We sell camera drones to film makers who work indoors and close to people. They ask for a 2-inch cinewhoop: a small FPV quadcopter with guarded propellers and a 4K camera.

1. Size without battery, at any camera angle: at most 150 mm wide, 140 mm long and 50 mm high. Mass without battery: at most 140 g.
2. A 20 N bump anywhere on the guard must not push it into a blade.
3. It flies on our customers' 4S packs: 14.8 V, 650 mAh, up to 80 g, with an XT30 plug (30 A peak), held by a strap up to 9 mm wide.
4. At least 5 minutes of ordinary flying, and full thrust of at least four times the all-up weight.
5. It carries our video kit. The camera is 19.6 x 19 x 24 mm and 8.5 g, with M2 side holes 6 mm apart, and wears a filter that comes off by hand. The transmitter is 34.5 x 34.5 x 15.3 mm, 30 g and 17 W, with M2 holes on a 25.5 mm square.
6. The pilot sets the camera by hand from level to at least 25 degrees up. It stays there, and the picture shows no rotor shake.
7. The frame survives a 50 g stop with the pack aboard. The battery connection takes 30 N, pushed or pulled.
8. Use indoors and outdoors, in damp air, from 0 to 35 °C, with short bursts of full throttle.
9. One hex key gives access to the transmitter and electronics. Firmware loads by USB without opening the craft.
10. We need 5,000 a year. It is a mid-priced product: cost matters, but after mass and picture.
11. We make small plastic and metal parts and assemble electronics. We do not cut fibre laminates, and final assembly is by hand.

# The design

## What the craft has to carry

I budget 115 g without the pack, but the aluminium plate takes the estimate to about 123 g. With an 80 g pack the craft weighs about 203 g, or 2.0 N, so each rotor hovers at 0.5 N. I size for 2.7 N a rotor at full throttle.

The other load cases are:

- Pack in a 50 g stop: 0.08 x 9.81 x 50 = 39 N, taken as 40 N on the plate.
- Bump on the guard: 20 N.
- Battery plug: 30 N, up or down.

## Fitting a 34.5 mm box between four rotors

The transmitter is the largest lump, and it must sit low and central, at the height of the blades. That sets the rotor pattern: 74.4 mm across and 57.4 mm fore and aft.

| Choice | Taken | Alternative | Why it loses |
|---|---|---|---|
| Transmitter | Turned 45°, its side 29.3 mm from each rotor axis | Set straight | Its rounded corners come within 23.9 mm of the axes; the blades reach 25.4 mm |
| Rotor pattern | 74.4 x 57.4 mm | 57.4 mm square | Axis to centre is 40.6 mm; 40.6 - 17.25 = 23.3 mm, inside the blades |
| Motors | Hung under the arms, propellers below | Standing on the arms | The arms would lie in the faster air below the discs |
| Arms | 2.5 mm aluminium plate | Arms moulded with the guard | At about 6 GPa against 72, equal stiffness needs 5.7 mm, which is taller and about a tenth heavier |
| Plate | 7075-T6 | Carbon laminate | It would save about 8 g, but we cannot cut it |

From the ground up, the transmitter lies from z 3.2 to 18.5 mm, the flight board from 24.4 to 25.6, and the plate from 29.5 to 32. The battery lies on top.

## A guard that must stay off the blades

The guard is one moulding: four rings, a bay for the transmitter and a trough for the camera. The bores are 53 mm at their narrowest around 50.8 mm propellers, which leaves 1.1 mm. They flare upward, toward the incoming air. A 1.5 mm lip stiffens each ring and swells into a bumper at each outer corner. Walls under the lip tie the rings together at the waist and nose.

The rear arcs run free from bumper to tail. With the plain lip, 2.1 mm wide, they would meet the blades at about 14 N. There the lip is 1.2 mm wider, for about 0.2 g in all. That raises the section's second moment of area from about 3.6 to 11 mm⁴, or three times. If a quarter of the give lies outside the wider lip, the arc meets the blades at 14 / (0.25 + 0.75 / 3) = 28 N.

Five posts carry the guard from the plate. Soft pieces share three of the posts, where brass sleeves take the screws' clamp.

## Rotors without gears

A 6000 rpm/V motor gives 60 / (2π x 6000) = 1.6 mN m an ampere. The plug's 30 A is the limit, and the processor cuts the throttle back to hold it. That leaves about 7 A a motor, or 11 mN m, which I estimate turns the propeller at 60,000 rpm.

| Each rotor | Needs | Has |
|---|---|---|
| Hover | at least 2 mN m near 25,000 rpm | 8 mN m rated at 5 A |
| Full throttle | 11 mN m | above the rating, so bursts only; 27 mN m peak |
| Speed controller | 17 A while speeding up | 20 A |

The shaft runs in two flanged bearings. Thrust pushes the propeller onto the shaft and the shaft's collar against the lower bearing, so the circlip at the top only keeps the bell from dropping out.

## Keeping rotor shake out of the picture

The camera turns on two screws, inside silicone bushes in a soft TPU bracket. The bushes grip brass sleeves and hold the angle by friction. The bracket's 2 mm arms are the spring. I estimate that the head bounces at 55 Hz and sways at 145 Hz, against 25,000 / 60 = 417 Hz at hover. The trough leaves about 0.8 mm beside the camera's case, so that it can sway freely.

The travel is from 5° down to 30° up. It ends with the filter on the chin and with the hood on the plate. Either end bridges the spring, so the chin must not stop the filter at level. At 55 Hz the head sinks 9810 / (2π x 55)² = 0.08 mm for each g, or 0.44 mm at full thrust, 5.4 g. The filter, out in front, sinks about three times as far, 1.3 mm. At level it hangs 1.5 mm clear.

## Plug, boards and wires

The XT30 plug stands in a fork at the plate's rear, soldered to a small board under it. Pulled up, this board bears on the prongs, with 1.4 mm of overlap a side. Pushed down, it bends at the rear post's screw: 30 N x 6.6 mm = 198 N mm on 7.8 x 1.6² / 6 = 3.3 mm³, or 60 MPa, against at least 340 at break for FR4.

The flight board hangs on four grommets. Motor leads run under the arms to its nearest edges. Only the video harness and the camera's coaxial cable cross to the guard. Both lie in service loops, so they can be plugged in with the guard 45 mm off.

## What each piece is made of

At 5,000 a year, moulds pay for every plastic piece.

| Pieces | Material | Process and what it asks |
|---|---|---|
| Main plate | Aluminium 7075-T6 | Laser cut, drilled, anodised; rounded inside corners |
| Guard | PA6-GF30 | Injection moulded; 0.6° draft, shut-off edges at 3.5°, no slides |
| Hood | PA6 | Injection moulded; two side pins for the pivot holes |
| Camera bracket, cheeks, tail mount, filter frame | TPU | Injection moulded; side pins on the bracket only |
| Propellers, both hands | PC | Injection moulded; blades at least 1.15 mm thick at mid-chord |
| Camera dampers | Silicone | Pressed; the lip strips from the mould |
| Battery pad | Natural rubber | Pressed, with its tread |
| Motor bases, bell caps | Aluminium 6061-T6 | Turned, milled, anodised |
| Flux rings | Mild steel | Turned from tube |
| Motor shafts | Stainless 420 | Headed, turned, hardened, ground |
| Flight board, plug board | FR4 | Etched; the flight board is placed and reflowed |

I buy the wound stators, magnets, bearings, video kit, antennas, plug, capacitor and fasteners.

## Building and opening it

1. Build the motors and screw them under the plate.
2. Hang the flight board, fit the tail with its plug, and solder all leads from the open underside.
3. Fit the bracket, then the camera head.
4. Load the guard with its inserts, transmitter, rod antennas and cheeks.
5. Plug in the two cables, offer up the guard and drive five screws from above.
6. Clip in the receiver's antenna, stick on the pad and press on the propellers.

All 33 screws are M2 with a 1.5 mm hex. The same five screws open the craft for service, once the receiver's antenna is unclipped. The rear one also frees the tail and the plug, which then hang on their leads.

## Verdicts

| Target | Verdict |
|---|---|
| Size | Met: 133 wide, 124 long and 43.5 mm high at the worst camera angle, against 150, 140 and 50 |
| Mass, 140 g | Met: about 123 g |
| 20 N bump | To be tested. The free rear arc meets the blades at an estimated 28 N, and a corner keeps an estimated 0.5 mm at 20 N |
| Pack, plug and strap | Met: XT30 plug and 10 mm slots for the 9 mm strap |
| 5 minutes | To be tested: 9.6 Wh / 100 W = 5.8 minutes to empty, but only 4.6 with the usual fifth left in the pack. For 5 minutes the mean draw must come down to 92 W |
| Thrust, four times weight | To be tested: 4 x 2.7 / 2.0 = 5.4, but an ideal open rotor needs 64 W for 2.7 N, and the shaft gives only 69 W. Under 2.0 N a rotor, the propeller or motor must change |
| Video kit and filter | Met: the guard has the 25.5 mm square of holes, and the camera takes one M2 screw a side; the filter's pull-off force, about 20 N, is to be tested |
| Tilt to 25° | Met: 5° down to 30° up. The bushes' grip is to be tested |
| No rotor shake | To be tested. From level to 25° the head hangs free, but at level by only 0.2 mm under full thrust, so the chin may have to drop; at either end of travel, 5° down and 30° up, it touches the frame and bridges its spring, so these are poor settings |
| 50 g stop | Plate met: if the 4.4 mm strip between its middle openings carried all 40 N over the 53 mm between the side posts, it would see 530 / 4.6 = 115 MPa, against about 480 at yield. Whole craft not shown: 0.203 x 9.81 x 50 = 100 N on the guard, whose posts must be worked out and tested |
| Plug, 30 N | Met in the board; solder joints to be tested |
| Damp, 0 to 35 °C, bursts | To be tested. The flight board needs a lacquer against damp, which isn't in the model yet. It sheds about 6.6 W at full throttle and relies on the propellers' draught, as does the 17 W transmitter, which may also overheat the guard round it |
| Access and USB | Access met with one key. A USB plug reaches through the plate with the battery off, but the square corners of a 10.6 x 8.5 mm body would foul the plate by 0.2 mm and the pad by 0.4, so both openings must grow; to be tested. Removing the board also takes a nut spanner and a soldering iron |
| 5,000 a year | The processes suit it; hand assembly, with 56 magnets and 33 screws a craft, must still be timed |
| Cost | Not costed; parts, moulds and labour must be priced before release |

Two more points stay open. The blades are thick because thinner ones would not fill in our mould, which costs mass and some efficiency; a moulding trial must show how thin they can go. The bulk capacitor sits at the plug, at the far end of the leads from the speed controllers, so voltage spikes at the board must be measured; if they near its parts' ratings, it needs a capacitor of its own.

design.py (build123d, millimetres) builds the pieces and their assembly, and ends with product, the parts list, where each made piece names the folder of its shop programs. Its other words: bodies: what moves as one, the first standing still; joins: how the copies of a body hold; joints: a tree, each at 0 in the pose drawn; holds_by: the pair that keeps a setting, or hand, or load; flexible: thin and springy; stops: copies that meet at the end of a range; cables: drawn only; order: each copy with the way it comes from, and how far; show: about six seconds of the product at work; yearly: how many are made in a year; spec: the ratings, loads, sizes and flows of such a product; drives: what moves each axis; tools: tool points with their payload; balances: it walks, flies, swims or balances. Part 1 of 2:

FILE: design.py
"""2-inch cinewhoop: a pusher quadcopter with a flat plate, a one-piece guard and a damped 4K camera.

The nose points to -y; the craft's own left is +x.
"""
import functools
from math import acos, atan2, cos, degrees, hypot, radians, sin, sqrt, tan

from build123d import *

# Axes
MOTOR_X, MOTOR_Y = 37.2, 28.7
MOTORS = [(MOTOR_X, MOTOR_Y), (-MOTOR_X, MOTOR_Y), (-MOTOR_X, -MOTOR_Y), (MOTOR_X, -MOTOR_Y)]
ROTORS = ["rear left rotor", "rear right rotor", "front right rotor", "front left rotor"]
SPIN = [-1, 1, -1, 1]  # 1 is anticlockwise from above
BLADE_ANGLES = [68, 110, 12, 62]
PIVOT_Y, PIVOT_Z, TILT, DIP = -43.5, 24.8, 8.5, 5
TILT_RANGE = (-TILT - DIP, 30 - TILT)  # 5 degrees down on the chin, so that level hangs clear, to 30 degrees up with the hood on the plate

# M2 fasteners: button screws for a 1.5 mm key, ISO 4032 nuts, heat-set inserts, spacer sleeves
M2, M2_CLEAR, M2_PITCH = 2, 2.2, 0.4
HEAD_D, HEAD_H, HEX_KEY, SCREW_LENGTHS = 3.5, 1.3, 1.5, (5, 6, 8, 10)
NUT_AF, NUT_H = 4, 1.6
INSERT_D, INSERT_H = 3, 3
SLEEVE_D, SLEEVE_BORE = 3, 2.1  # the screws tighten on these, not on the soft pieces round them
EAR_SLEEVE_L, TAIL_SLEEVE_L, PIVOT_SLEEVE_L, BRACKET_SLEEVE_L = 2.5, 1, 5, 5
SLEEVES = {"Ear sleeve": EAR_SLEEVE_L, "Tail sleeve": TAIL_SLEEVE_L, "Pivot sleeve": PIVOT_SLEEVE_L, "Bracket sleeve": BRACKET_SLEEVE_L}
DRAFT, SHUT_OFF = 0.6, 3.5  # of moulded walls, and of the edges along which a mould's halves shut on each other

# Main plate
PLATE_Z, PLATE_T = 29.5, 2.5
PLATE_TOP = PLATE_Z + PLATE_T
CUT_R = 1.1  # least inside corner; a 2 mm cutter passes it
MOTOR_PCD, CLIP_HOLE_D = 9, 4  # motor foot: 4 x M2 on a 9 mm circle
LOBE_REACH, LOBE_HALF, LOBE_ROOT = 7.2, 1.8, 3.5
STACK_PITCH, STACK_TURN = 25.5, 45  # the 25.5 x 25.5 stack standard, corner forward
STACK_R = STACK_PITCH / sqrt(2)
STACK = [(0, STACK_R), (-STACK_R, 0), (0, -STACK_R), (STACK_R, 0)]
SINK_D, SINK_DEPTH = 3.8, 0.8
SIDE_POST, FRONT_POST, REAR_POST = (26.5, 0), (14.5, -50.6), (0, 34.6)
BRACKET_SCREW, BRACKET_TAIL = (13.7, -34.5), (0, -25.7)
RAIL_IN, RAIL_OUT, RAIL_END = 12.3, 16, -53
FORK_IN, FORK_OUT, FORK_ROOT, FORK_END = 5.4, 8.6, 38.1, 46.6
EYE = [(3.5, 2.2), (7.5, 6.2), (7.5, 10.5), (3.5, 14.5)]  # half of each middle opening
PLATE_WINDOWS = [
    [(8.8, 33.3, 1.5), (30.3, 27.6, CUT_R), (30.3, 25.3, 2), (14.8, 8.2, 1.5), (8.8, 14.4, 2)],
    [(RAIL_OUT, -9.2, CUT_R), (30.3, -24.6, 2), (30.3, -30.8, 2), (RAIL_OUT, -44.8, CUT_R)],
    [(12.5, -9.8, CUT_R), (12.5, -32.2, CUT_R), (2.6, -23.3, 1.5), (2.6, -19.7, 1.5)],
    [(23.6, -0.6, CUT_R), (23.6, -10.6, CUT_R), (18.2, -5.7, CUT_R)],
    [(14.8, 5, CUT_R), (14.8, -5, CUT_R), (12.2, -5, CUT_R), (7.6, 0, CUT_R), (12.2, 5, CUT_R)],  # strap slot
]
SLOT_AT, SLOT_L, SLOT_W = (4.3, 26.5), 15, 3.1

# Guard
RIM_TOP, LIP_T, RING_Z = 18.5, 1.5, 13.5
LIP_Z = RIM_TOP - LIP_T
LIP_R, REAR_LIP_R, BORE_R = 29.3, 30.5, 26.5  # the lip is wider on the free rear arcs, to keep them off the blades
RING_BORE = [(BORE_R, RING_Z), (BORE_R, 14), (26.9, LIP_Z), (27.4, RIM_TOP)]
RING_OUT = (27.6, 28.5)  # at the bottom, under the lip
BUMPER_R, BUMPER_REACH, BUMPER_ANGLE = 12, 31.6, 55
WAIST_R, WAIST_WINDOW_X = 20, 54.4
BROW_Y = -MOTOR_Y - LIP_R
CHIN_Y, CHIN_HALF, CHIN_TOP, CHIN_ROOT_X = -64.5, 8.9, 12.3, 19
NOSE_WINDOW, WINDOW_R = (17.8, -55.3), 0.7
BROW_WALL = [(10, -57.2), (MOTOR_X, -56.1)]  # its lower front edge, from the trough to the ring
FLOOR_Z, FLOOR_T = 1.8, 1.4
FLOOR_TOP = FLOOR_Z + FLOOR_T
FLOOR_SIDE, FLOOR_END, FLOOR_VENT = 35, 25.5, 23
RAMP_Y, RAMP_HALF, TROUGH_Y = -29.5, 6.6, -46.5
RAMP_SLOPE = (CHIN_TOP - LIP_T - FLOOR_Z) / (RAMP_Y - CHIN_Y)
RAMP_SLOT_Y, RAMP_SLOT_L, RAMP_SLOT_W = -47.3, 10.5, 5
RAMP_OVAL_Y, RAMP_OVAL_L, RAMP_OVAL_W = -28.2, 6.6, 8.4
TROUGH_IN, TROUGH_OUT, TROUGH_R = (8.7, 10.3), (9.5, 12.4), 1.6  # half widths at z = 0 and at the rim
SWAY_WALL, SWAY_FRONT = 1.2, (-50, -54)  # the trough's wall beside the camera's case, and where this relief ends at z = 0 and at the top
BAY_R, BAY_HALF, BAY_REAR, BAY_FRONT = 28.3, 23.9, 32, -34
LEG_OUT, LEG_HALF = 25.5, 2.7  # half its width at the floor; it widens toward the rings
SKIRT_Z, SKIRT_X = 8.2, 18.2
STRUT_X, KEEL_HALF = 6.9, (0.7, 1.3)
POST_D, POST_CORE_D, POST_CORE_Z, EAR_SQUEEZE = 4.8, 2.3, RIM_TOP + 0.5, 0.2
POST_BLEND, SIDE_POST_BLEND = 1.5, 3
EAR_Z = PLATE_Z - EAR_SLEEVE_L
GUSSET_TIP, GUSSET_T, GUSSET_TOP = (11.2, -57), 1.2, 25.5
CUP_AT, CUP_TURN, CUP_L, CUP_W, CUP_WALL, NOTCH_Y = (10, 43.5), 61.5, 6.8, 4, 1, 38
CUP_MOUTH_Z, CUP_Z, CUP_SEAT, CUP_LEDGE, CUP_SEAT_WALL = 17.2, 11.2, 3.7, 1.1, 1.2  # under the oval mouth a leaning seat squeezes the antenna, down to a ledge

# Motor 1303: z = 0 is its foot, and the shaft points down
MOTOR_D, MOTOR_H, SHAFT_D = 16.5, 10.1, 1.5
FOOT_T, LUG_R, FOOT_HUB_R, NECK_D, NECK_BLEND = 2, 1.7, 4, 6, 0.9
STATOR_D, STATOR_H, STATOR_Z, STATOR_BORE, SLOTS, POLES = 13, 3.2, -4, 5.4, 12, 14
YOKE_R, TOOTH_W, SHOE_T, SHOE_ANGLE = 3.3, 0.9, 0.45, 23
COIL_TOP, COIL_BOTTOM = -3.5, -8.8
TUBE_END, GLUE = STATOR_Z - STATOR_H, 0.04
LEAD_IN, LEAD_ANGLE = 0.3, 30  # at the mouths of the bores and on the spigot
LEAD_STEP = LEAD_IN * tan(radians(LEAD_ANGLE))
BEARING_D, BEARING_W, BEARING_FLANGE_D, BEARING_FLANGE_T, RACE_D = 4, 2, 5, 0.6, 2.4  # F681XZZ
BALL_CIRCLE, BALL_D, FLANGE_SEAT_D, SHIM_T = 2.75, 0.7, 5.2, 0.2
FLANGE_SEAT, BEARING_BORE = BEARING_FLANGE_T + SHIM_T, BEARING_D - 0.01
CLIP_D, CLIP_T, GROOVE_D, GROOVE_W, GROOVE_TOP = 2.9, 0.3, 1.2, 0.4, 0.35  # E-clip DIN 6799 1.2 and its groove
CLIP_MOUTH, CLIP_BACK, CLIP_RELIEF = 1, 0.3, 80  # its opening, the width of its springy back, and the angle between two prongs
SHAFT_TOP, SHAFT_TIP, SEAT_D, SEAT_PRESS = 1, -15.1, 2, 0.03
JOURNAL_D = SHAFT_D - 0.01  # ground to slide into the bearings' 1.5 bores
KNURL_END = SHAFT_TIP + 2.8  # a straight knurl inside the propeller's hub
COLLAR_D, COLLAR_T, COLLAR_LAND = 2.8, 0.5, 2.3  # the cap is pressed up to it, and its land bears on the inner ring alone
COLLAR_TOP = TUBE_END - BEARING_FLANGE_T
SEAT_TOP = COLLAR_TOP - COLLAR_T
RING_TOP, RING_BOTTOM, RING_ID, RING_CHAMFER = -3.6, -7.9, 15.3, 0.3
MAGNET_T, MAGNET_W, MAGNET_PLAY, COMB_H = 0.9, 2.6, 0.06, 0.5  # each magnet stands in a notch of the cap's spigot
COMB_FLOOR = STATOR_Z - STATOR_H
CAP_FLAT_R, CAP_RIM, CAP_SPIGOT, CAP_FLOOR, CAP_HUB_TOP = 6.6, -8.35, COMB_FLOOR + COMB_H, -9.45, SEAT_TOP
CAP_HUB_R, CAP_DISH_R, CAP_DISH_FILLET = 2, 6.9, 1
SPOKES, SPOKE_W, SPOKE_ROOT_R = 6, 1.5, 1.5

# Propeller, 2 x 2 inch with three blades: z = 0 is the hub's lower face
PROP_D, BLADES, PROP_Z, HUB_D, HUB_H = 50.8, 3, 13.4, 8.6, 5
HUB_BORE, HUB_VENT_D, HUB_FLOOR, HUB_LEAD_IN = SHAFT_D - 0.01, 0.8, PLATE_Z + SHAFT_TIP - PROP_Z, 0.3
HUB_RIB_R, HUB_CRUSH = 0.2, 0.05  # ribs still grip in a bore at the wide end of the moulding's scatter; a tighter bore would crack
HUB_HOLE_D, HUB_HOLE_R, BLADE_EDGE = 1.6, 2.6, 0.4
CHORD = [-1, -0.85, -0.55, 0, 0.55, 0.85, 1]
AEROFOIL = [0, 0.75, 1, 1, 1, 0.75, 0]  # share of the full thickness at each place on the chord; a longer taper would not fill
# the root flares into the hub: a blade pulls 170 N at 60,000 rpm, and stresses it to 35 MPa of the 62 at which it yields
BLADE = [  # radius, width in plan, height of the trailing and of the leading edge, thickness, camber
    (2.6, 6.4, 2.1, 2.9, 4.5, 0), (3.9, 6.2, 1.8, 3.6, 3.8, 0), (5.2, 6.4, 1.5, 4.4, 3, 0.05), (6.5, 7.2, 1.1, 5.2, 2.3, 0.1),
    (9, 9, 0.7, 6.2, 1.7, 0.2), (12, 11.2, 0.5, 6.7, 1.3, 0.3), (15, 11.8, 0.5, 6.1, 1.2, 0.4),
    (18.5, 10.6, 0.6, 5, 1.15, 0.4), (22, 8.7, 1, 4.1, 1.15, 0.3), (25.8, 6.4, 1.5, 3.4, 1.15, 0.2)]  # the least wall that fills
BLADE_SPANS = BLADE[:4], BLADE[3:]  # root and aerofoil

# Camera, hood and bracket: y and z count from the pivot
CAMERA_W, CAMERA_SIDE, CAMERA_L, CAMERA_BACK, CAMERA_COVER, AXIS_DROP = 19.6, 19, 24, 7.5, 2, 3
LENS_D, LENS_NOSE_D = 17, 15.6
LENS_FRONT = CAMERA_BACK - CAMERA_L
FILTER_SIDE, FILTER_CORNER, FILTER_L, FILTER_RIM, GLASS_T, FILTER_LIP, FILTER_CLEAR_D = 18.6, 2.3, 4.2, 0.5, 0.7, 0.7, 14.4
CRUSH_RIBS, CRUSH_R, CRUSH, FILTER_LEAD_IN = 8, 1, 0.1, 0.5
HOOD_FRONT, HOOD_REAR, HOOD_TOP, HOOD_FALL, HOOD_WALL = -15, 12, 14.2, 1.1, 1.2
HOOD_FLAT, HOOD_CHAMFER, HOOD_EYE_R, HOOD_CROOK, HOOD_HEEL = 7.1, 3.5, 2.8, 9.5, 12.5
HOOD_HOLE, HOOD_FIN_X, HOOD_FIN_T = SLEEVE_D + 0.05, 3.5, 1
HOOD_IN = CAMERA_W / 2 + 0.02
HOOD_OUT = HOOD_IN + HOOD_WALL
ARM_IN, ARM_T, ARM_EYE_R, ARM_BACK, WEB_T, WEB_BEVEL = 12, 2, 3, 14.5, 1.6, 1.1
BOSS_D, BOSS_H = 5.2, BRACKET_SLEEVE_L + EAR_SQUEEZE
ARM_TOP = PLATE_Z - PIVOT_Z
ARM_SHOULDER = [(5.5, ARM_TOP), (3, ARM_EYE_R)]
DAMPER_D, DAMPER_NECK, DAMPER_LIP, DAMPER_BORE, DAMPER_SQUEEZE = 5.6, 4, 0.8, 2.75, 0.2

# Cheeks, tail mount and battery pad
CHEEK_IN, CHEEK_OUT, CHEEK_TIP, CHEEK_LOW = 11.3, 17, (12, -60.3), 23.2
PLUG_Y, PLUG_W, PLUG_T, PLUG_TOP, PLUG_PITCH, PLUG_PIN_D = 41.2, 10.2, 5.2, 38.7, 5, 2  # XT30U, male; plus is on its square side, at -x
PLUG_MOUTH, PLUG_CUP_D, PLUG_CUP_Z = 6.5, 2.6, 25.3
CARRIER_W, CARRIER_L, CARRIER_T, CARRIER_HOLE = 13.6, 5.8, 1.6, 2.7  # the plug's board, under the plate's fork
CARRIER_TONGUE, CARRIER_FRONT = 10, 23.8  # the rear post's screw clamps its tongue to the plate
CARRIER_Z = PLATE_Z - CARRIER_T
TAIL_EAR_Z = CARRIER_Z - TAIL_SLEEVE_L
CAPACITOR_D, CAPACITOR_L, CAPACITOR_BASE, CAPACITOR_Y = 6.3, 7.7, 6.6, 27.5  # soldered by its base under the tongue
TAIL_HALF, TAIL_Z, TAIL_FRONT, TAIL_REAR, TAIL_ARM_T, TAIL_ARM_R = 8.5, 25.3, 36.8, 47.8, 2, 0.5
TONGUE_HALF, TONGUE_FRONT = 4, 31.1
DIPOLE_Y, DIPOLE_Z, DIPOLE_L, DIPOLE_D, CLIP_R, CLIP_GAP = 56.7, 15.5, 59, 1.5, 2.1, 0.9
TAIL_BACK = [(53, PLATE_Z), (54.8, 27.5), (DIPOLE_Y + CLIP_R, DIPOLE_Z)]
PAD_T, PAD_TREAD, PAD_PITCH, PAD_GROOVE = 1.3, 0.3, 1.6, 0.5
PAD_EDGE = [(0, 14.9), (3.3, 18.2), (4.6, 18.2), (11.4, 11.4), (11.4, 4.6), (6.8, 0)]
PAD_EYE = [(3.5, 2.2), (7.5, 6.2), (7.5, 9.5), (3.7, 13.3)]

# Video transmitter and its antennas
VTX_SIDE, VTX_H, VTX_R = 34.5, 15.3, 2.5
LAMP_U, LAMP_Z, BUTTON_Z = 8, 5.6, 2.8
VTX_SOCKET, VTX_COAX, VTX_CAMERA = (9.7, 11.5), (11, 5.5), (-11, 6)  # along the side, height
ROD_D, ROD_L, ROD_Z, ROD_LEAN, ROD_GRIP_D, ROD_GRIP = 2.8, 18.7, 16, 31, 3.9, 3.2

# Flight board: places on an edge are (outward, along it); edge k faces motor k
BOARD_SIDE, BOARD_T, BOARD_Z, BOARD_CORNER, BOARD_HOLE, BOARD_SLIT = 33, 1.2, 24.4, 21.4, 3.2, 1.6
PHASE_PADS, PHASE_HOLE = [(15.2, -0.4), (15.2, 3.6), (15.2, 7.6)], 0.9
BATTERY_EDGE, BATTERY_PADS, BATTERY_HOLE = 1, [(14.5, -4.2), (14.5, -7.6)], 2  # plus, minus
HARNESS_EDGE, HARNESS_ALONG, HARNESS_PITCH, RADIO_SOCKET = 0, -6.4, 1, (7.8, 7.7)
USB_REACH, USB_TURN = 8, 135  # an upright micro-B socket under the plate's front eye, which passes the plug's 10.6 x 8.5 body
USB_TABS, USB_TAB_W = [(-2.8, 1.075, 1.2), (2.8, 1.075, 1.2), (0, -1.075, 1.6)], 0.5  # place and length of the slots for its shell
GROMMET_D, GROMMET_Z = 4.8, 23.3
GROMMET_TOP = PLATE_Z - NUT_H

UP = (Align.CENTER, Align.CENTER, Align.MIN)
DOWN = (Align.CENTER, Align.CENTER, Align.MAX)
ABOVE, BELOW, AHEAD = (0, 0, 1), (0, 0, -1), (0, -1, 0)
SLOPE, SHUT_SLOPE = tan(radians(DRAFT)), tan(radians(SHUT_OFF))


def polar(r, angle, centre=(0, 0)):
    return centre[0] + r * cos(radians(angle)), centre[1] + r * sin(radians(angle))


def turned(point, angle):
    return polar(hypot(*point), degrees(atan2(point[1], point[0])) + angle)


def on_edge(edge, place):
    """A place on one of the board's edges, in the board's own axes."""
    return turned(place, 90 * edge)


def in_stack(point, z):
    """A point of the board or the transmitter, in the craft's axes."""
    return (*turned(point, STACK_TURN), z)


def flipped(points):
    return [(-p[0], *p[1:]) for p in points]


def both_sides(half):
    """The whole outline from its half on the +x side."""
    return half + flipped([p for p in half[::-1] if p[0]])


def shape(points, plane=Plane.XY):
    """A flat face through corners (a, b) or (a, b, radius)."""
    corners, arcs = [Vector(*p[:2]) for p in points], []
    for k, p in enumerate(points):
        here = corners[k]
        back, on = (corners[k - 1] - here).normalized(), (corners[(k + 1) % len(points)] - here).normalized()
        r, half = p[2] if len(p) > 2 else 0, acos(back.dot(on)) / 2
        arcs.append([here + back * r / tan(half), here + (back + on).normalized() * (r / sin(half) - r), here + on * r / tan(half)] if r else [here])
    edges = []
    for arc, following in zip(arcs, arcs[1:] + arcs[:1]):
        if len(arc) == 3:
            edges.append(Edge.make_three_point_arc(*arc))
        if (following[0] - arc[-1]).length > 1e-6:
            edges.append(Edge.make_line(arc[-1], following[0]))
    face = Face(Wire(edges))
    return plane * (face if face.normal_at().Z > 0 else -face)


def level(z):
    return Plane.XY.offset(z)


def octagon(side, corner):
    return both_sides([(side / 2 - corner, side / 2), (side / 2, side / 2 - corner), (side / 2, corner - side / 2), (side / 2 - corner, -side / 2)])


def spun(points):
    """A body of revolution about z through (radius, z)."""
    with BuildPart() as body:
        revolve(shape(points, Plane.XZ), Axis.Z)
    return body.part


def rib(profile, low, high, x=0):
    """A side profile (y, z) as a drafted wall about x; low and high are (half thickness, z)."""
    with BuildPart() as wall:
        extrude(shape(profile, Plane.YZ), amount=70, both=True)
        extrude(shape([(x - low[0], low[1]), (x + low[0], low[1]), (x + high[0], high[1]), (x - high[0], high[1])], Plane.XZ), amount=70, both=True, mode=Mode.INTERSECT)
    return wall.part


# ---------------------------------------------------------------- main plate

def lobes(centre, angles):
    """The corners of a motor seat's lobes, clockwise, with a hollow between each two."""
    corners = []
    for angle in angles:
        for *p, r in [(LOBE_REACH, LOBE_HALF, 1.5), (LOBE_REACH, -LOBE_HALF, 1.5), (LOBE_ROOT, -LOBE_ROOT, CUT_R)]:
            x, y = turned(p, angle)
            corners.append((centre[0] + x, centre[1] + y, r))
    return corners[:-1]


def plate_outline():
    fork = [(FORK_IN, FORK_ROOT, CUT_R), (FORK_IN, FORK_END, 0.8), (FORK_OUT, FORK_END, 0.8), (FORK_OUT, 36.6, 2), (32.6, 30.4, 2)]
    waist = [(34, 21.5, 2), (21.4, 8.3, 2), (28.9, 1, 2), (28.9, -1.2, 2), (26.3, -3.6, 2), (26.3, -14, 3), (33.6, -21.5, 2)]
    nose = [(33, -32.3, CUT_R), (16.7, -48.3, 2), (16.7, RAIL_END, 1.5), (RAIL_IN, RAIL_END, 1.5), (RAIL_IN, -37.5, 2), (2, -28.3, 2)]
    return shape(both_sides(fork + lobes(MOTORS[0], (90, 0, -90))[:-1] + waist + lobes(MOTORS[3], (90, 0, -90))[1:] + nose))


def plate_windows():
    eyes = [both_sides([(x, way * y, 1.5) for x, y in EYE]) for way in (1, -1)]
    slot = [(SLOT_AT[0] + a * SLOT_W / 2, SLOT_AT[1] + b * SLOT_L / 2, SLOT_W / 2) for a, b in ((1, 1), (1, -1), (-1, -1), (-1, 1))]
    return [shape(w) for w in eyes + [side for w in PLATE_WINDOWS + [slot] for side in (w, flipped(w))]]


MOTOR_SCREWS = [polar(MOTOR_PCD / 2, 90 * k, motor) for motor in MOTORS for k in range(4)]
SIDE_POSTS, FRONT_POSTS, BRACKET_SCREWS = ([p, *flipped([p])] for p in (SIDE_POST, FRONT_POST, BRACKET_SCREW))
FRAME_SCREWS = [*SIDE_POSTS, *FRONT_POSTS, REAR_POST, *BRACKET_SCREWS]


def make_main_plate():
    with BuildPart() as plate:
        extrude(plate_outline(), amount=PLATE_T)
        for window in plate_windows():
            extrude(window, amount=PLATE_T, mode=Mode.SUBTRACT)
        with Locations(level(PLATE_T)):
            with Locations(*MOTORS):
                Hole(CLIP_HOLE_D / 2)
            with Locations(*MOTOR_SCREWS, *FRAME_SCREWS, BRACKET_TAIL):
                Hole(M2_CLEAR / 2)
            with Locations(*STACK):
                CounterBoreHole(M2_CLEAR / 2, SINK_D / 2, SINK_DEPTH)
    return plate.part


# ---------------------------------------------------------------- guard

def ramp(y):
    """Height of the ramp's underside."""
    return FLOOR_Z + (RAMP_Y - y) * RAMP_SLOPE


def leg_edge(z):
    """Half the width of a side leg."""
    return LEG_HALF + SHUT_SLOPE * (z - FLOOR_Z)


def brow(drop):
    """The rim's top in side view, lowered by drop: level, then falling to the chin."""
    return [(70, RIM_TOP - drop), (BROW_Y, RIM_TOP - drop), (2 * CHIN_Y - BROW_Y, 2 * CHIN_TOP - RIM_TOP - drop)]


def waist_centre():
    return MOTOR_X + sqrt((LIP_R + WAIST_R) ** 2 - MOTOR_Y ** 2), 0


def rim_outline():
    rear, front = MOTORS[0], MOTORS[3]
    offset = BUMPER_REACH - BUMPER_R
    spread = degrees(acos((LIP_R - BUMPER_R) / offset))
    waist = waist_centre()
    meet = degrees(atan2(MOTOR_Y, waist[0] - MOTOR_X))
    bend = degrees(atan2(BROW_Y - CHIN_Y, CHIN_ROOT_X - CHIN_HALF))
    with BuildSketch() as outline:
        with BuildLine():
            Polyline((0, CHIN_Y), (CHIN_HALF, CHIN_Y), polar(-6, bend, (CHIN_ROOT_X, BROW_Y)))
            TangentArc(polar(-6, bend, (CHIN_ROOT_X, BROW_Y)), (CHIN_ROOT_X + 6, BROW_Y), tangent=polar(1, bend))
            Line((CHIN_ROOT_X + 6, BROW_Y), (MOTOR_X, BROW_Y))
            for centre, way, end, lip in ((front, -1, 90, LIP_R), (rear, 1, 155, REAR_LIP_R)):
                a, b = way * (BUMPER_ANGLE - spread), way * (BUMPER_ANGLE + degrees(acos((lip - BUMPER_R) / offset)))
                knob = polar(offset, way * BUMPER_ANGLE, centre)
                CenterArc(centre, LIP_R, -way * meet, a + way * meet)
                Line(polar(LIP_R, a, centre), polar(BUMPER_R, a, knob))
                CenterArc(knob, BUMPER_R, a, b - a)
                Line(polar(BUMPER_R, b, knob), polar(lip, b, centre))
                CenterArc(centre, lip, b, way * end - b)
            CenterArc(waist, WAIST_R, 180 - meet, 2 * meet)
            Polyline(polar(REAR_LIP_R, 155, rear), (6.3, 42.5), (1.2, NOTCH_Y), (0, NOTCH_Y), (0, CHIN_Y))
        make_face()
        mirror(about=Plane.YZ)
    return outline.sketch


def rim_windows():
    """The triangles between the rings and beside the nose."""
    with BuildSketch() as windows:
        Polygon((MOTOR_X + 2, 0), (WAIST_WINDOW_X, -8), (WAIST_WINDOW_X, 8), align=None)
        Polygon(NOSE_WINDOW, (30, NOSE_WINDOW[1]), (NOSE_WINDOW[0], -46), align=None)
        with Locations(MOTORS[0], MOTORS[3]):
            Circle(LIP_R - 0.3, mode=Mode.SUBTRACT)
        fillet(windows.vertices(), WINDOW_R)
        mirror(about=Plane.YZ)
    return windows.sketch


@functools.cache
def bay_room():
    """The transmitter's bay and the camera's trough, open to the top."""
    top, fall = RIM_TOP + SIDE_POST_BLEND, SLOPE * RIM_TOP
    # a flat behind the chin stops the filter's lower front edge with the camera DIP degrees below level
    edge = LENS_FRONT - FILTER_LIP - GLASS_T, -AXIS_DROP - FILTER_SIDE / 2
    stop_y, stop_z = PIVOT_Y + edge[0] - 0.2, PIVOT_Z + turned(edge, DIP)[1]
    stop = [(stop_y - 1.2, ramp(stop_y - 1.2) + FLOOR_T), (stop_y, stop_z), (RAMP_Y - (stop_z - FLOOR_TOP) / RAMP_SLOPE, stop_z)]
    bed = [(CHIN_Y - 2, top), (CHIN_Y - 2, ramp(CHIN_Y - 2) + FLOOR_T), *stop, (RAMP_Y, FLOOR_TOP), (FLOOR_END - 1, FLOOR_TOP), (BAY_REAR - 0.2, 15.5), (BAY_REAR, top)]
    with BuildPart() as room:
        add(rib([(BAY_FRONT, 0), (40, 0), (40, top), (BAY_FRONT, top)], (BAY_HALF - fall, 0), (BAY_HALF, top)))
        add(rib([(-70, 0), (RAMP_Y, 0), (RAMP_Y, top), (-70, top)], (TROUGH_IN[0], 0), (TROUGH_IN[1] + 0.15, top)))
        # room for the camera to sway on its soft bracket without touching the guard
        low, high = (TROUGH_OUT[0] - SWAY_WALL + (TROUGH_OUT[1] - TROUGH_OUT[0]) * z / RIM_TOP for z in (0, top))
        add(rib([(SWAY_FRONT[0], 0), (RAMP_Y, 0), (RAMP_Y, top), (SWAY_FRONT[1], top)], (low, 0), (high, top)))
        extrude(shape(bed, Plane.YZ), amount=30, both=True, mode=Mode.INTERSECT)
        with Locations(*MOTORS):
            Cone(BAY_R + fall, BAY_R, top, align=UP, mode=Mode.SUBTRACT)
    return room.part


def cup_body(grow, z, slope=SLOPE):
    """The oval of an antenna cup, narrowing downward to z."""
    with BuildPart() as cup:
        for height in (z, RIM_TOP):
            with BuildSketch(level(height)):
                less = 2 * slope * (RIM_TOP - height)
                SlotOverall(CUP_L + 2 * grow - less, CUP_W + 2 * grow - less)
        loft()
    return cup.part


def by_rod(aside, along):
    """A place in a cup's side view, from the antenna's own axes."""
    x, z = turned((aside, along), -ROD_LEAN)
    return x, ROD_Z + z


def cup_part(side, grow, slope=SLOPE):
    """What lies both in a side view and in a cup's oval."""
    with BuildPart() as part:
        add(cup_body(grow, CUP_Z, slope))
        extrude(shape(side, Plane.XZ), amount=CUP_W, both=True, mode=Mode.INTERSECT)
    return part.part


def cup_outside():
    wall, floor = CUP_SEAT / 2 + CUP_SEAT_WALL, -ROD_GRIP - CUP_SEAT_WALL
    return cup_part([by_rod(wall, floor), by_rod(wall, 9), by_rod(-9, 9), by_rod(-9, floor)], CUP_WALL)


def cup_cores():
    """The antenna's seat: a ramp with a ledge, open to the top, and the overhang across from it, open to the bottom, where the cable leaves."""
    half, grow = CUP_SEAT / 2, (CUP_SEAT - CUP_W) / 2
    lip = by_rod(-half, (CUP_MOUTH_Z - by_rod(-half, 0)[1]) / cos(radians(ROD_LEAN)))
    ledge = by_rod(half - CUP_LEDGE, -ROD_GRIP)
    return (cup_part([lip, ledge, by_rod(half, -ROD_GRIP), by_rod(half, 5), (lip[0] - 0.1, RIM_TOP + 1)], grow + 0.04),
            cup_part([lip, by_rod(-half, -9), (ledge[0] + 0.1, CUP_Z - 1), ledge], grow - 0.04, -SLOPE))


CUPS = [Location((*CUP_AT, 0), CUP_TURN), Location((-CUP_AT[0], CUP_AT[1], 0), 180 - CUP_TURN)]
LEAN = Location((0, 0, ROD_Z), (0, ROD_LEAN, 0))
RODS = [cup * LEAN for cup in CUPS]
POSTS = [*((p, PLATE_Z) for p in SIDE_POSTS), *((p, EAR_Z) for p in FRONT_POSTS), (REAR_POST, TAIL_EAR_Z)]


def post(top, blend):
    foot, z = POST_D / 2 + SLOPE * (top - RIM_TOP), RIM_TOP - 0.05
    return spun([(0, z), (foot + blend, z), (foot, z, blend), (POST_D / 2, top), (0, top)])


def rim_walls():
    """The walls under the lip that tie the left rings to each other and to the trough."""
    gap = LIP_R + WAIST_R + 0.1
    with BuildPart() as walls:
        add(rib([(-12, RING_Z), (12, RING_Z), (12, LIP_Z), (-12, LIP_Z)], (3.9, RING_Z), (4, LIP_Z), WAIST_WINDOW_X + 4))
        with Locations((*waist_centre(), RING_Z)):
            Cone(gap - RING_OUT[0], gap - RING_OUT[1], LIP_Z - RING_Z, align=UP, mode=Mode.SUBTRACT)
        loft([shape([*((a, b - flare) for a, b in BROW_WALL), *((a, NOSE_WINDOW[1] - draft) for a, _ in BROW_WALL[::-1])], level(z))
              for z, flare, draft in ((RING_Z, 0, 0.1), (LIP_Z, RING_OUT[1] - RING_OUT[0] - 0.2, 0))])
    return walls.part


def skirt_wall():
    """The wall under the front left ring, beside the nose."""
    fall = SLOPE * (RING_Z - SKIRT_Z)
    with BuildPart() as skirt:
        with Locations(MOTORS[3]):
            add(spun([(0, SKIRT_Z), (RING_OUT[0] - fall, SKIRT_Z), (RING_OUT[0], RING_Z), (0, RING_Z)]))
        extrude(shape([(0, SKIRT_Z), (SKIRT_X - 1.6, SKIRT_Z), (SKIRT_X, RING_Z), (0, RING_Z)], Plane.XZ), amount=60, mode=Mode.INTERSECT)
        extrude(shape([(-60, SKIRT_Z), (-41, SKIRT_Z), (-36.5, RING_Z), (-60, RING_Z)], Plane.YZ), amount=30, mode=Mode.INTERSECT)
    return skirt.part


def front_struts():
    """The block from the floor to the rings that the bay parts into two struts."""
    return rib([(RAMP_Y, FLOOR_Z), (-25.3, FLOOR_Z), (-22.5, RING_Z), (-34.5, RING_Z)], (12, 0), (12, RING_Z))


def trough_body():
    side = [(CHIN_Y, CHIN_TOP - LIP_T), (TROUGH_Y, ramp(TROUGH_Y)), (-38, RING_Z + 0.5), (-38, RIM_TOP), (BROW_Y, RIM_TOP), (CHIN_Y, CHIN_TOP)]
    with BuildPart() as trough:
        add(rib(side, (TROUGH_OUT[0], 0), (TROUGH_OUT[1], RIM_TOP)))
        fillet(trough.edges().filter_by(lambda e: abs(e.center().Z - ramp(e.center().Y)) < 0.01 and abs(e.center().X) > 1), TROUGH_R)
    return trough.part


def make_guard():
    with BuildPart() as guard:
        # rim, falling to the chin, and the trough under the camera
        extrude(shape(brow(0) + brow(LIP_T)[::-1], Plane.YZ), amount=70, both=True)
        add(trough_body())
        # posts, blended into the rim
        for (x, y), top in POSTS:
            with Locations((x, y)):
                add(post(top, SIDE_POST_BLEND if (x, y) in SIDE_POSTS else POST_BLEND))
        extrude(rim_outline(), amount=PLATE_Z, dir=(0, 0, 1), mode=Mode.INTERSECT)
        extrude(level(LIP_Z) * rim_windows(), amount=LIP_T + POST_BLEND, dir=(0, 0, 1), mode=Mode.SUBTRACT)
        # rings, and the web and walls that tie them
        with Locations(*[(x, y, RING_Z) for x, y in MOTORS]):
            Cone(*RING_OUT, LIP_Z - RING_Z, align=UP)
        add(rib([(-38.5, RING_Z), (BAY_REAR + 1.3, RING_Z), (BAY_REAR + 1.5, LIP_Z), (-39, LIP_Z)], (LEG_OUT, RING_Z), (LEG_OUT + 0.1, LIP_Z)))
        add(rim_walls())
        add(rim_walls().mirror(Plane.YZ))
        add([cup * cup_outside() for cup in CUPS])
        # floor and ramp
        extrude(shape([(*turned(p, STACK_TURN), 3) for p in both_sides([(FLOOR_SIDE / 2, FLOOR_SIDE / 2), (FLOOR_SIDE / 2, -FLOOR_SIDE / 2)])], level(FLOOR_Z)), amount=FLOOR_T)
        spine = [(TROUGH_Y - 1, ramp(TROUGH_Y - 1)), (RAMP_Y, FLOOR_Z), (FLOOR_END - 1, FLOOR_Z), (FLOOR_END - 1, FLOOR_TOP), (RAMP_Y, FLOOR_TOP), (TROUGH_Y - 1, ramp(TROUGH_Y - 1) + FLOOR_T)]
        extrude(shape(spine, Plane.YZ), amount=RAMP_HALF, both=True)
        # side legs, front struts and skirts, rear struts
        add(rib(both_sides([(leg_edge(z), z) for z in (RING_Z, FLOOR_Z)]), (LEG_OUT - 0.2, FLOOR_Z), (LEG_OUT, RING_Z)))
        add(front_struts())
        add(skirt_wall())
        add(skirt_wall().mirror(Plane.YZ))
        for way in (1, -1):
            add(rib([(21, FLOOR_TOP), (22, 0), (FLOOR_END + 0.5, 0), (BAY_REAR + 1.3, RING_Z), (21, RING_Z)], (0.5, 0), (0.75, RING_Z), way * STRUT_X))
        # bores, flaring toward the air that comes in from above
        with Locations(*MOTORS):
            add(spun([(0, 0), (BORE_R + SLOPE * RING_Z, 0), *RING_BORE, (BAY_R - 0.3, RIM_TOP + SIDE_POST_BLEND), (0, RIM_TOP + SIDE_POST_BLEND)]), mode=Mode.SUBTRACT)
        add(bay_room(), mode=Mode.SUBTRACT)
        for core in (cup_body(0, CUP_MOUTH_Z), *cup_cores()):
            add([cup * core for cup in CUPS], mode=Mode.SUBTRACT)
        # feet and keel
        for way in (1, -1):
            add(rib([(-2, 0), (2, 0), (LEG_HALF, FLOOR_Z), (-LEG_HALF, FLOOR_Z)], (0.55, 0), (0.8, FLOOR_Z), way * (LEG_OUT - 1)))
        add(rib([(-41.5, ramp(-41.5) + 0.5), (-37, 0), (-33, 0), (-32, ramp(-32) + 0.5)], (KEEL_HALF[0], 0), (KEEL_HALF[1], 7)))
        # openings in ramp and floor; the transmitter's screws are on the 25.5 mm stack pattern
        with BuildSketch():
            with Locations((0, RAMP_SLOT_Y)):
                RectangleRounded(RAMP_SLOT_W, RAMP_SLOT_L, 2)
            with Locations((0, RAMP_OVAL_Y)):
                SlotOverall(RAMP_OVAL_W, RAMP_OVAL_L)
            RectangleRounded(FLOOR_VENT, FLOOR_VENT, 5, rotation=STACK_TURN)
            with Locations(*STACK):
                Circle(M2_CLEAR / 2)
        extrude(amount=RING_Z, mode=Mode.SUBTRACT)
        # gussets; the posts are cored for heat-set inserts
        for way in (1, -1):
            run = Vector(way * (GUSSET_TIP[0] - FRONT_POST[0]), GUSSET_TIP[1] - FRONT_POST[1])
            fin = rib([(0, RIM_TOP), (run.length, RIM_TOP), (run.length, RIM_TOP + 0.4), (1, GUSSET_TOP), (0, GUSSET_TOP)], (GUSSET_T / 2, RIM_TOP), (GUSSET_T / 2 - 0.1, GUSSET_TOP))
            add(Location((way * FRONT_POST[0], FRONT_POST[1], 0), degrees(atan2(-run.X, run.Y))) * fin)
        for (x, y), top in POSTS:
            with Locations((x, y, top)):
                Cylinder(INSERT_D / 2, INSERT_H, align=DOWN, mode=Mode.SUBTRACT)
                Cone(POST_CORE_D / 2 - 0.1, POST_CORE_D / 2, top - POST_CORE_Z, align=DOWN, mode=Mode.SUBTRACT)
    return guard.part


# ---------------------------------------------------------------- motor

def foot_outline():
    with BuildSketch() as foot:
        Circle(FOOT_HUB_R)
        for angle in (0, 90):
            SlotCenterToCenter(MOTOR_PCD, 2 * LUG_R, rotation=angle)
        fillet(foot.vertices().filter_by(lambda v: hypot(v.X, v.Y) < FOOT_HUB_R + 0.01), CUT_R)
    return foot.sketch


def lead_depth(bore):
    """How deep the apex of a bore's lead-in lies."""
    return (bore / 2 + LEAD_STEP) / tan(radians(LEAD_ANGLE))


def mouth(bore):
    """The lead-in of a bore that opens at z = 0."""
    return spun([(0, 0), (bore / 2 + LEAD_STEP, 0), (0, -lead_depth(bore))])


def make_motor_base():
    tube = (STATOR_BORE - GLUE) / 2
    with BuildPart() as base:
        extrude(foot_outline(), amount=FOOT_T, dir=(0, 0, -1))
        add(spun([(0, -FOOT_T), (NECK_D / 2 + NECK_BLEND, -FOOT_T), (NECK_D / 2, -FOOT_T, NECK_BLEND), (NECK_D / 2, STATOR_Z), (tube, STATOR_Z), (tube, TUBE_END + 0.15), (tube - 0.15, TUBE_END), (0, TUBE_END)]))
        CounterBoreHole(BEARING_BORE / 2, FLANGE_SEAT_D / 2, FLANGE_SEAT)  # a press fit for the bearings
        with Locations(level(-FLANGE_SEAT), Plane((0, 0, TUBE_END), z_dir=BELOW)):
            add(mouth(BEARING_BORE), mode=Mode.SUBTRACT)
        with PolarLocations(MOTOR_PCD / 2, 4):
            Hole(M2 / 2)  # tapped
    return base.part


def sector(inner, outer, angle):
    with BuildSketch() as piece:
        with BuildLine():
            arcs = [CenterArc((0, 0), r, -angle / 2, angle) for r in (inner, outer)]
            Line(arcs[0] @ 0, arcs[1] @ 0)
            Line(arcs[0] @ 1, arcs[1] @ 1)
        make_face()
    return piece.sketch


@functools.cache
def make_stator():
    shoe = STATOR_D / 2 - SHOE_T
    with BuildPart() as stator:
        with BuildSketch(level(STATOR_Z)):
            Circle(YOKE_R)
            with PolarLocations(0, SLOTS):
                Rectangle(shoe + 0.1, TOOTH_W, align=(Align.MIN, Align.CENTER))
                add(sector(shoe, STATOR_D / 2, SHOE_ANGLE))
            Circle(STATOR_BORE / 2, mode=Mode.SUBTRACT)
        extrude(amount=-STATOR_H)
    return stator.part


def make_winding():
    with BuildPart() as coil:
        for r, width in ((YOKE_R + 0.1, 1.6), (STATOR_D / 2 - SHOE_T - 0.25, 2.7)):
            with BuildSketch(Plane.YZ.offset(r)):
                with Locations((0, (COIL_TOP + COIL_BOTTOM) / 2)):
                    RectangleRounded(width, COIL_TOP - COIL_BOTTOM, 0.45 * width)
        loft()
        with Locations((0, 0, STATOR_Z)):
            Box(STATOR_D, TOOTH_W, STATOR_H, align=DOWN, mode=Mode.SUBTRACT)
    with BuildPart() as winding:
        add(spun([(YOKE_R, STATOR_Z + 0.1), (YOKE_R + 0.5, STATOR_Z + 0.1), (YOKE_R + 0.5, STATOR_Z + 0.4), (YOKE_R, STATOR_Z + 0.4)]))
        with PolarLocations(0, SLOTS):
            add(coil.part)
    return winding.part


def make_magnet():
    outer = (RING_ID - GLUE) / 2
    with BuildPart() as magnet:
        with BuildSketch(level(COMB_FLOOR)):
            Circle(outer)
            Circle(outer - MAGNET_T, mode=Mode.SUBTRACT)
            Rectangle(MOTOR_D, MAGNET_W, align=(Align.MIN, Align.CENTER), mode=Mode.INTERSECT)
        extrude(amount=STATOR_H)
    return magnet.part


def make_flux_ring():
    with BuildPart() as ring:
        with Locations((0, 0, RING_TOP)):
            Cylinder(MOTOR_D / 2, RING_TOP - RING_BOTTOM, align=DOWN)
            chamfer(ring.edges().sort_by(Axis.Z)[-1], RING_CHAMFER)
            Hole(RING_ID / 2)
    return ring.part


def cap_window():
    """The opening between two spokes, about +x."""
    half = 180 / SPOKES
    apex = (SPOKE_W / 2 / sin(radians(half)), 0)
    return shape([(*apex, SPOKE_ROOT_R), polar(10, -half, apex), polar(10, half, apex)])


def make_bell_cap():
    spigot = (RING_ID - GLUE) / 2
    with BuildPart() as cap:
        add(spun([(SEAT_D / 2, -MOTOR_H), (CAP_FLAT_R, -MOTOR_H), (MOTOR_D / 2, CAP_RIM), (MOTOR_D / 2, RING_BOTTOM), (spigot, RING_BOTTOM), (spigot, CAP_SPIGOT - LEAD_IN), (spigot - LEAD_STEP, CAP_SPIGOT),
                  (CAP_DISH_R, CAP_SPIGOT), (CAP_DISH_R, CAP_FLOOR, CAP_DISH_FILLET), (CAP_HUB_R, CAP_FLOOR, CAP_DISH_FILLET), (CAP_HUB_R, CAP_HUB_TOP), (SEAT_D / 2, CAP_HUB_TOP)]))
        with BuildSketch(level(CAP_RIM)):
            with PolarLocations(0, SPOKES, start_angle=90):
                add(cap_window())
        extrude(amount=-MOTOR_H, mode=Mode.SUBTRACT)
        with BuildSketch(level(COMB_FLOOR)):
            with PolarLocations(spigot, POLES):
                Rectangle(3, MAGNET_W + MAGNET_PLAY)
        extrude(amount=COMB_H, mode=Mode.SUBTRACT)
        with Locations(level(CAP_HUB_TOP)):
            add(mouth(SEAT_D), mode=Mode.SUBTRACT)
    return cap.part


def make_motor_shaft():
    r, seat, journal = SHAFT_D / 2, (SEAT_D + SEAT_PRESS) / 2, JOURNAL_D / 2
    with BuildPart() as shaft:
        revolve(shape([(0, SHAFT_TIP), (r - 0.15, SHAFT_TIP), (r, SHAFT_TIP + 0.15), (r, -MOTOR_H), (seat - 0.1, -MOTOR_H), (seat, 0.2 - MOTOR_H), (seat, SEAT_TOP),
                       (COLLAR_D / 2, SEAT_TOP), (COLLAR_D / 2, COLLAR_TOP - 0.2), (COLLAR_LAND / 2, COLLAR_TOP), (journal, COLLAR_TOP),
                       (journal, GROOVE_TOP - GROOVE_W), (GROOVE_D / 2, GROOVE_TOP - GROOVE_W), (GROOVE_D / 2, GROOVE_TOP), (journal, GROOVE_TOP),
                       (journal, SHAFT_TOP - 0.15), (journal - 0.15, SHAFT_TOP), (0, SHAFT_TOP)], Plane.XZ), Axis.Z)
    return shaft.part


def make_bearing_outer():
    with BuildPart() as ring:
        Cylinder(BEARING_FLANGE_D / 2, BEARING_FLANGE_T, align=UP)
        Cylinder(BEARING_D / 2, BEARING_W, align=UP)
        Hole(RACE_D / 2 + 0.1)
        with Locations((0, 0, BEARING_W / 2)):
            Torus(BALL_CIRCLE / 2, BALL_D / 2 + 0.01, mode=Mode.SUBTRACT)
    return ring.part


def make_bearing_inner():
    with BuildPart() as ring:
        Cylinder(RACE_D / 2, BEARING_W, align=UP)
        Hole(SHAFT_D / 2)
        with Locations((0, 0, BEARING_W / 2)):
            Torus(BALL_CIRCLE / 2, BALL_D / 2)  # the row of balls
    return ring.part


def make_shim():
    with BuildPart() as shim:
        Cylinder(RACE_D / 2, SHIM_T, align=DOWN)
        Hole(SHAFT_D / 2 + 0.03)
    return shim.part


def make_circlip():
    with BuildPart() as clip:
        with BuildSketch():
            Circle(CLIP_D / 2)
            Circle(GROOVE_D / 2, mode=Mode.SUBTRACT)
            Rectangle(CLIP_D, CLIP_MOUTH, align=(Align.MAX, Align.CENTER), mode=Mode.SUBTRACT)
            with PolarLocations(0, 2, start_angle=-60, angular_range=240):
                add(sector(GROOVE_D / 4, CLIP_D / 2 - CLIP_BACK, CLIP_RELIEF), mode=Mode.SUBTRACT)
        extrude(amount=CLIP_T)
    return clip.part


# ---------------------------------------------------------------- propellers

def blade_section(r, width, low, high, thickness, camber):
    """The blade across its radius; the leading edge is at +y."""
    depths = [BLADE_EDGE + share * (thickness - BLADE_EDGE) for share in AEROFOIL]
    upper, lower = ([Vector(r, s * width / 2, (low + high + s * (high - low) + way * t) / 2 + camber * (1 - s * s)) for s, t in zip(CHORD, depths)] for way in (1, -1))
    return Face(Wire([Edge.make_spline(upper, parameters=CHORD), Edge.make_line(upper[-1], lower[-1]), Edge.make_spline(lower[::-1], parameters=CHORD), Edge.make_line(lower[0], upper[0])]))


@functools.cache
def make_propeller_ccw():
    with BuildPart() as blade:
        for span in BLADE_SPANS:
            loft([blade_section(*row) for row in span])
        Cylinder(PROP_D / 2, 30, rotation=(0, 0, 180), mode=Mode.INTERSECT)
    with BuildPart() as propeller:
        Cone(HUB_D / 2, HUB_D / 2 - SLOPE * HUB_H, HUB_H, rotation=(0, 0, 60), align=UP)
        with PolarLocations(0, BLADES):
            add(blade.part)
        # pressed on the 1.5 mm shaft, whose knurl bites into the ribs and drives it; the thrust pushes it on, against the bore's floor
        with BuildSketch(level(HUB_FLOOR)):
            Circle(HUB_BORE / 2)
            with PolarLocations(SHAFT_D / 2 - HUB_CRUSH + HUB_RIB_R, BLADES):
                Circle(HUB_RIB_R, mode=Mode.SUBTRACT)
        extrude(amount=HUB_H, mode=Mode.SUBTRACT)
        with Locations(level(HUB_H)):
            CounterSinkHole(HUB_VENT_D / 2, SHAFT_D / 2 + HUB_LEAD_IN, counter_sink_angle=90)
        with PolarLocations(HUB_HOLE_R, BLADES, start_angle=60):
            Cone(HUB_HOLE_D / 2 - SLOPE * HUB_H, HUB_HOLE_D / 2, HUB_H, align=UP, mode=Mode.SUBTRACT)
    return propeller.part


def make_propeller_cw():
    with BuildPart() as propeller:
        add(make_propeller_ccw())
        mirror(about=Plane.XZ, mode=Mode.REPLACE)
    return propeller.part


# ---------------------------------------------------------------- camera

def across(y):
    """A plane square to the lens, on its axis; its normal points forward."""
    return Plane((0, y, -AXIS_DROP), x_dir=(1, 0, 0), z_dir=(0, -1, 0))

def make_camera():
    with BuildPart() as camera:
        extrude(shape(octagon(CAMERA_SIDE - 1.6, 2.4), across(CAMERA_BACK)), amount=CAMERA_COVER)
        extrude(shape(octagon(CAMERA_SIDE, 1.6), across(CAMERA_BACK - CAMERA_COVER)), amount=8.5)
        loft([shape(octagon(CAMERA_SIDE, 1.6), across(-3)), shape(octagon(LENS_D + 0.4, 4.6), across(-5.5))])
        with Locations(across(-5.5)):
            grooves = [(LENS_D / 2 - depth, z + step) for z in (1.4, 3) for depth, step in ((0, 0), (0.3, 0), (0.3, 0.3), (0, 0.3))]
            add(spun([(0, 0), (LENS_D / 2, 0), *grooves, (LENS_D / 2, 6.5), (LENS_NOSE_D / 2, 7.2),
                      (LENS_NOSE_D / 2, -5.8 - LENS_FRONT), (LENS_NOSE_D / 2 - 0.3, -5.5 - LENS_FRONT), (6.5, -5.5 - LENS_FRONT), (6, -6.5 - LENS_FRONT), (0, -5.8 - LENS_FRONT)]))
        with BuildSketch(Plane.YZ):
            with Locations((0, -AXIS_DROP)):
                SlotCenterToCenter(2 * AXIS_DROP, 4.6, rotation=90)
        extrude(amount=CAMERA_W / 2, both=True)
        for way in (1, -1):
            with Locations(*[Plane((way * CAMERA_W / 2, 0, z), z_dir=(way, 0, 0)) for z in (0, -2 * AXIS_DROP)]):
                Cylinder(M2 / 2, 4, align=DOWN, mode=Mode.SUBTRACT)
    return camera.part


def make_filter_frame():
    """z = 0 is its front."""
    with BuildPart() as frame:
        loft([shape(octagon(FILTER_SIDE, FILTER_CORNER)), shape(octagon(FILTER_SIDE - 2 * SLOPE * FILTER_L, FILTER_CORNER), level(-FILTER_L))])
        extrude(shape(octagon(FILTER_SIDE - 2 * FILTER_RIM, FILTER_CORNER - 0.3)), amount=-GLASS_T, mode=Mode.SUBTRACT)
        Hole(FILTER_CLEAR_D / 2)
        # pushed over the lens, which the ribs in its soft bore grip; it pulls off with about 20 N
        with BuildSketch(level(-GLASS_T - FILTER_LIP)):
            Circle(LENS_NOSE_D / 2 + 0.05)
            with PolarLocations(LENS_NOSE_D / 2 - CRUSH + CRUSH_R, CRUSH_RIBS):
                Circle(CRUSH_R, mode=Mode.SUBTRACT)
        extrude(amount=-FILTER_L, mode=Mode.SUBTRACT)
        with Locations(level(-FILTER_L)):
            Cone(LENS_NOSE_D / 2 + 0.3, LENS_NOSE_D / 2 - 2 * CRUSH, FILTER_LEAD_IN, align=UP, mode=Mode.SUBTRACT)
    return frame.part


def make_filter_glass():
    with BuildPart() as glass:
        extrude(shape(octagon(FILTER_SIDE - 2 * FILTER_RIM - 0.2, FILTER_CORNER - 0.3)), amount=-GLASS_T)
    return glass.part


def hood_body(inset, past=0.0):
    """The hood's outside, or a surface that lies inset within it."""
    fall = HOOD_FALL / (HOOD_REAR - HOOD_FRONT)
    top, knee, foot = HOOD_TOP + fall * past - inset, HOOD_TOP + fall * past - HOOD_CHAMFER - 0.41 * inset, -8
    half = [(HOOD_FLAT - 0.41 * inset, top, 1.8 - inset), (HOOD_OUT - inset - SLOPE * knee, knee, 1.8 - inset), (HOOD_OUT - inset - SLOPE * foot, foot)]
    run = HOOD_REAR - HOOD_FRONT + 2 * past
    return Solid.extrude(shape(both_sides(half), Plane.XZ.offset(past - HOOD_FRONT)), (0, run, -fall * run))


def hood_edge():
    """The hood's lower edge in side view, from its peak round a leg to its heel."""
    r = HOOD_EYE_R
    crook = (r + SHUT_SLOPE * (HOOD_CROOK + r), HOOD_CROOK, 2)  # the leg's rear edge leans
    return [(HOOD_FRONT, HOOD_TOP - HOOD_WALL), (-11.3, 9.7), (-4.6, 7.9, 2), (-r, -r, 2.3), (r, -r, 2.3), crook, (HOOD_REAR, HOOD_HEEL)]


def make_hood():
    side = [(HOOD_FRONT, HOOD_TOP + 1), *hood_edge(), (HOOD_REAR, HOOD_TOP + 1)]
    with BuildPart() as hood:
        add(hood_body(0, 1))
        add(hood_body(HOOD_WALL, 2), mode=Mode.SUBTRACT)
        extrude(shape(side, Plane.YZ), amount=15, both=True, mode=Mode.INTERSECT)
        # two fins stand on the camera's top and hook behind it: they key the hood and line up its holes
        top, back, roof = CAMERA_SIDE / 2 - AXIS_DROP, CAMERA_BACK - CAMERA_COVER, HOOD_TOP - HOOD_FALL - HOOD_WALL / 2
        seat = [turned(p, -TILT) for p in ((-2.8, top), (back, top), (back + 0.3, top - 0.6), (back + 1.3, top - 0.6))]
        for way in (1, -1):
            add(rib([*seat, (seat[-1][0] + 0.5, roof), (seat[0][0] - 0.5, roof + 0.4)], (HOOD_FIN_T / 2 - 0.1, top - 2), (HOOD_FIN_T / 2, roof), way * HOOD_FIN_X))
        # the pivot sleeves pass through the legs, and stand on the camera's metal case
        with Locations(Plane.YZ):
            Hole(HOOD_HOLE / 2)
    return hood.part


def make_camera_bracket():
    """Its soft arms are the camera's springs: the head bounces on them at 55 Hz and sways at 145 Hz, far under the rotors' 417 to 1000 Hz."""
    r, mid = ARM_EYE_R, ARM_IN + ARM_T / 2
    screw, tail = (BRACKET_SCREW[0], BRACKET_SCREW[1] - PIVOT_Y), (0, BRACKET_TAIL[1] - PIVOT_Y)
    web = [(2, tail[1] + 3, 1.5), (ARM_IN + ARM_T, ARM_BACK), (ARM_IN + ARM_T, 7), (ARM_IN - 0.5, 7), (ARM_IN - 0.5, 9.5, 1), (8, 11, 2)]
    arm = [(ARM_BACK, ARM_TOP), *ARM_SHOULDER, (-r, r, r), (-r, -r, r), (ARM_BACK - 1, -r, 1)]
    with BuildPart() as bracket:
        extrude(shape(both_sides(web), level(ARM_TOP)), amount=-WEB_T)
        for way in (1, -1):
            add(rib(arm, (ARM_T / 2 - SLOPE * r, -r), (ARM_T / 2 + SLOPE * ARM_TOP, ARM_TOP), way * mid))
            edge = Vector(way * web[1][0], web[1][1]) - Vector(way * web[0][0], web[0][1])
            outward = Vector(-way * edge.Y, way * edge.X).normalized()
            split(bisect_by=Plane((way * web[1][0], web[1][1], ARM_TOP - WEB_BEVEL), z_dir=outward + Vector(0, 0, 1.4)), keep=Keep.BOTTOM)
        # bosses round the screws' sleeves, over notches that hold the nuts
        with Locations(level(ARM_TOP)):
            with Locations(screw, *flipped([screw])):
                Cone(BOSS_D / 2 - SLOPE * BOSS_H, BOSS_D / 2, BOSS_H, align=DOWN)
                Hole(SLEEVE_D / 2)
                with Locations((0, 0, -BOSS_H)):
                    Box(BOSS_D, NUT_AF + 0.1, BOSS_H, align=DOWN, mode=Mode.SUBTRACT)
            with Locations(tail):
                Hole(M2_CLEAR / 2)
        with Locations(Plane.YZ):
            Hole(DAMPER_NECK / 2)
    return bracket.part


def make_camera_damper():
    """Drawn free: the sleeve widens its bore and the hood's leg, at z = 0, squeezes its flange. Their grip keeps the tilt."""
    inner, outer = ARM_IN - HOOD_OUT, ARM_IN + ARM_T - HOOD_OUT
    with BuildPart() as damper:
        revolve(shape([(DAMPER_BORE / 2, -DAMPER_SQUEEZE), (DAMPER_D / 2, -DAMPER_SQUEEZE, 0.3), (DAMPER_D / 2, inner), (DAMPER_NECK / 2, inner), (DAMPER_NECK / 2, outer), (DAMPER_D / 2 - 0.2, outer),
                       (DAMPER_D / 2 - 0.2, outer + DAMPER_LIP, 0.3), (DAMPER_BORE / 2, outer + DAMPER_LIP)], Plane.XZ), Axis.Z)
    return damper.part


@functools.cache
def make_cheek_left():
    back, (x, y) = RAIL_END - 0.2, CHEEK_TIP

    def plan(z, short, less):
        return shape([(CHEEK_IN + less, back - less), (CHEEK_OUT - less, back - less), (CHEEK_OUT - less, back - 0.8 + short / 6), (x, y + short + less), (CHEEK_IN + less, y + short + 1 + less)], level(z))

    with BuildPart() as cheek:
        loft([plan(CHEEK_LOW, 0, 0.1), plan(PLATE_Z, 0, 0), plan(PLATE_TOP, 2.6, 0.05)], ruled=True)
        extrude(shape([(x, CHEEK_LOW), (CHEEK_OUT + 1, CHEEK_LOW), (CHEEK_OUT + 1, EAR_Z + 0.4)], Plane.XZ), amount=70, mode=Mode.SUBTRACT)
        ear = FRONT_POST[1] + POST_D / 2
        extrude(shape([(x, back - 0.5), (CHEEK_OUT - 0.1, back - 0.5), (CHEEK_OUT - 0.1, ear, 2.3), (x, ear, 2.3)], level(PLATE_Z)), amount=-EAR_SLEEVE_L - EAR_SQUEEZE)
        with Locations((*FRONT_POST, PLATE_Z)):
            Hole(SLEEVE_D / 2)
    return cheek.part


def make_cheek_right():
    with BuildPart() as cheek:
        add(make_cheek_left())
        mirror(about=Plane.YZ, mode=Mode.REPLACE)
    return cheek.part


# ---------------------------------------------------------------- tail and battery seat

def carrier_outline(grow=0.0):
    """The plug's board, about the plug."""
    wide, narrow, long, front = CARRIER_W / 2 + grow, CARRIER_TONGUE / 2 + grow, CARRIER_L / 2 + grow, CARRIER_FRONT - PLUG_Y - grow
    return shape(both_sides([(wide, long), (wide, -long), (narrow, -long, 1), (narrow, front, 1)]))


def tail_arm():
    side = [(TAIL_REAR - 2, TAIL_Z), (TAIL_REAR - 2, PLATE_Z), (*TAIL_BACK[0], 1), (*TAIL_BACK[1], 1), TAIL_BACK[2], (DIPOLE_Y + CLIP_R - 0.1, DIPOLE_Z - CLIP_R, 1.7), (DIPOLE_Y - CLIP_R + 0.3, DIPOLE_Z - CLIP_R, 1.7), (51.2, TAIL_Z, 1.5)]
    with BuildPart() as arm:
        add(rib(side, (TAIL_ARM_T / 2 - 0.2, DIPOLE_Z - CLIP_R), (TAIL_ARM_T / 2, PLATE_Z)))
        flanks = arm.faces().sort_by(SortBy.AREA)[-2:]
        fillet([e for flank in flanks for e in flank.edges() if e.center().Y > TAIL_REAR - 1], TAIL_ARM_R)
    return arm.part
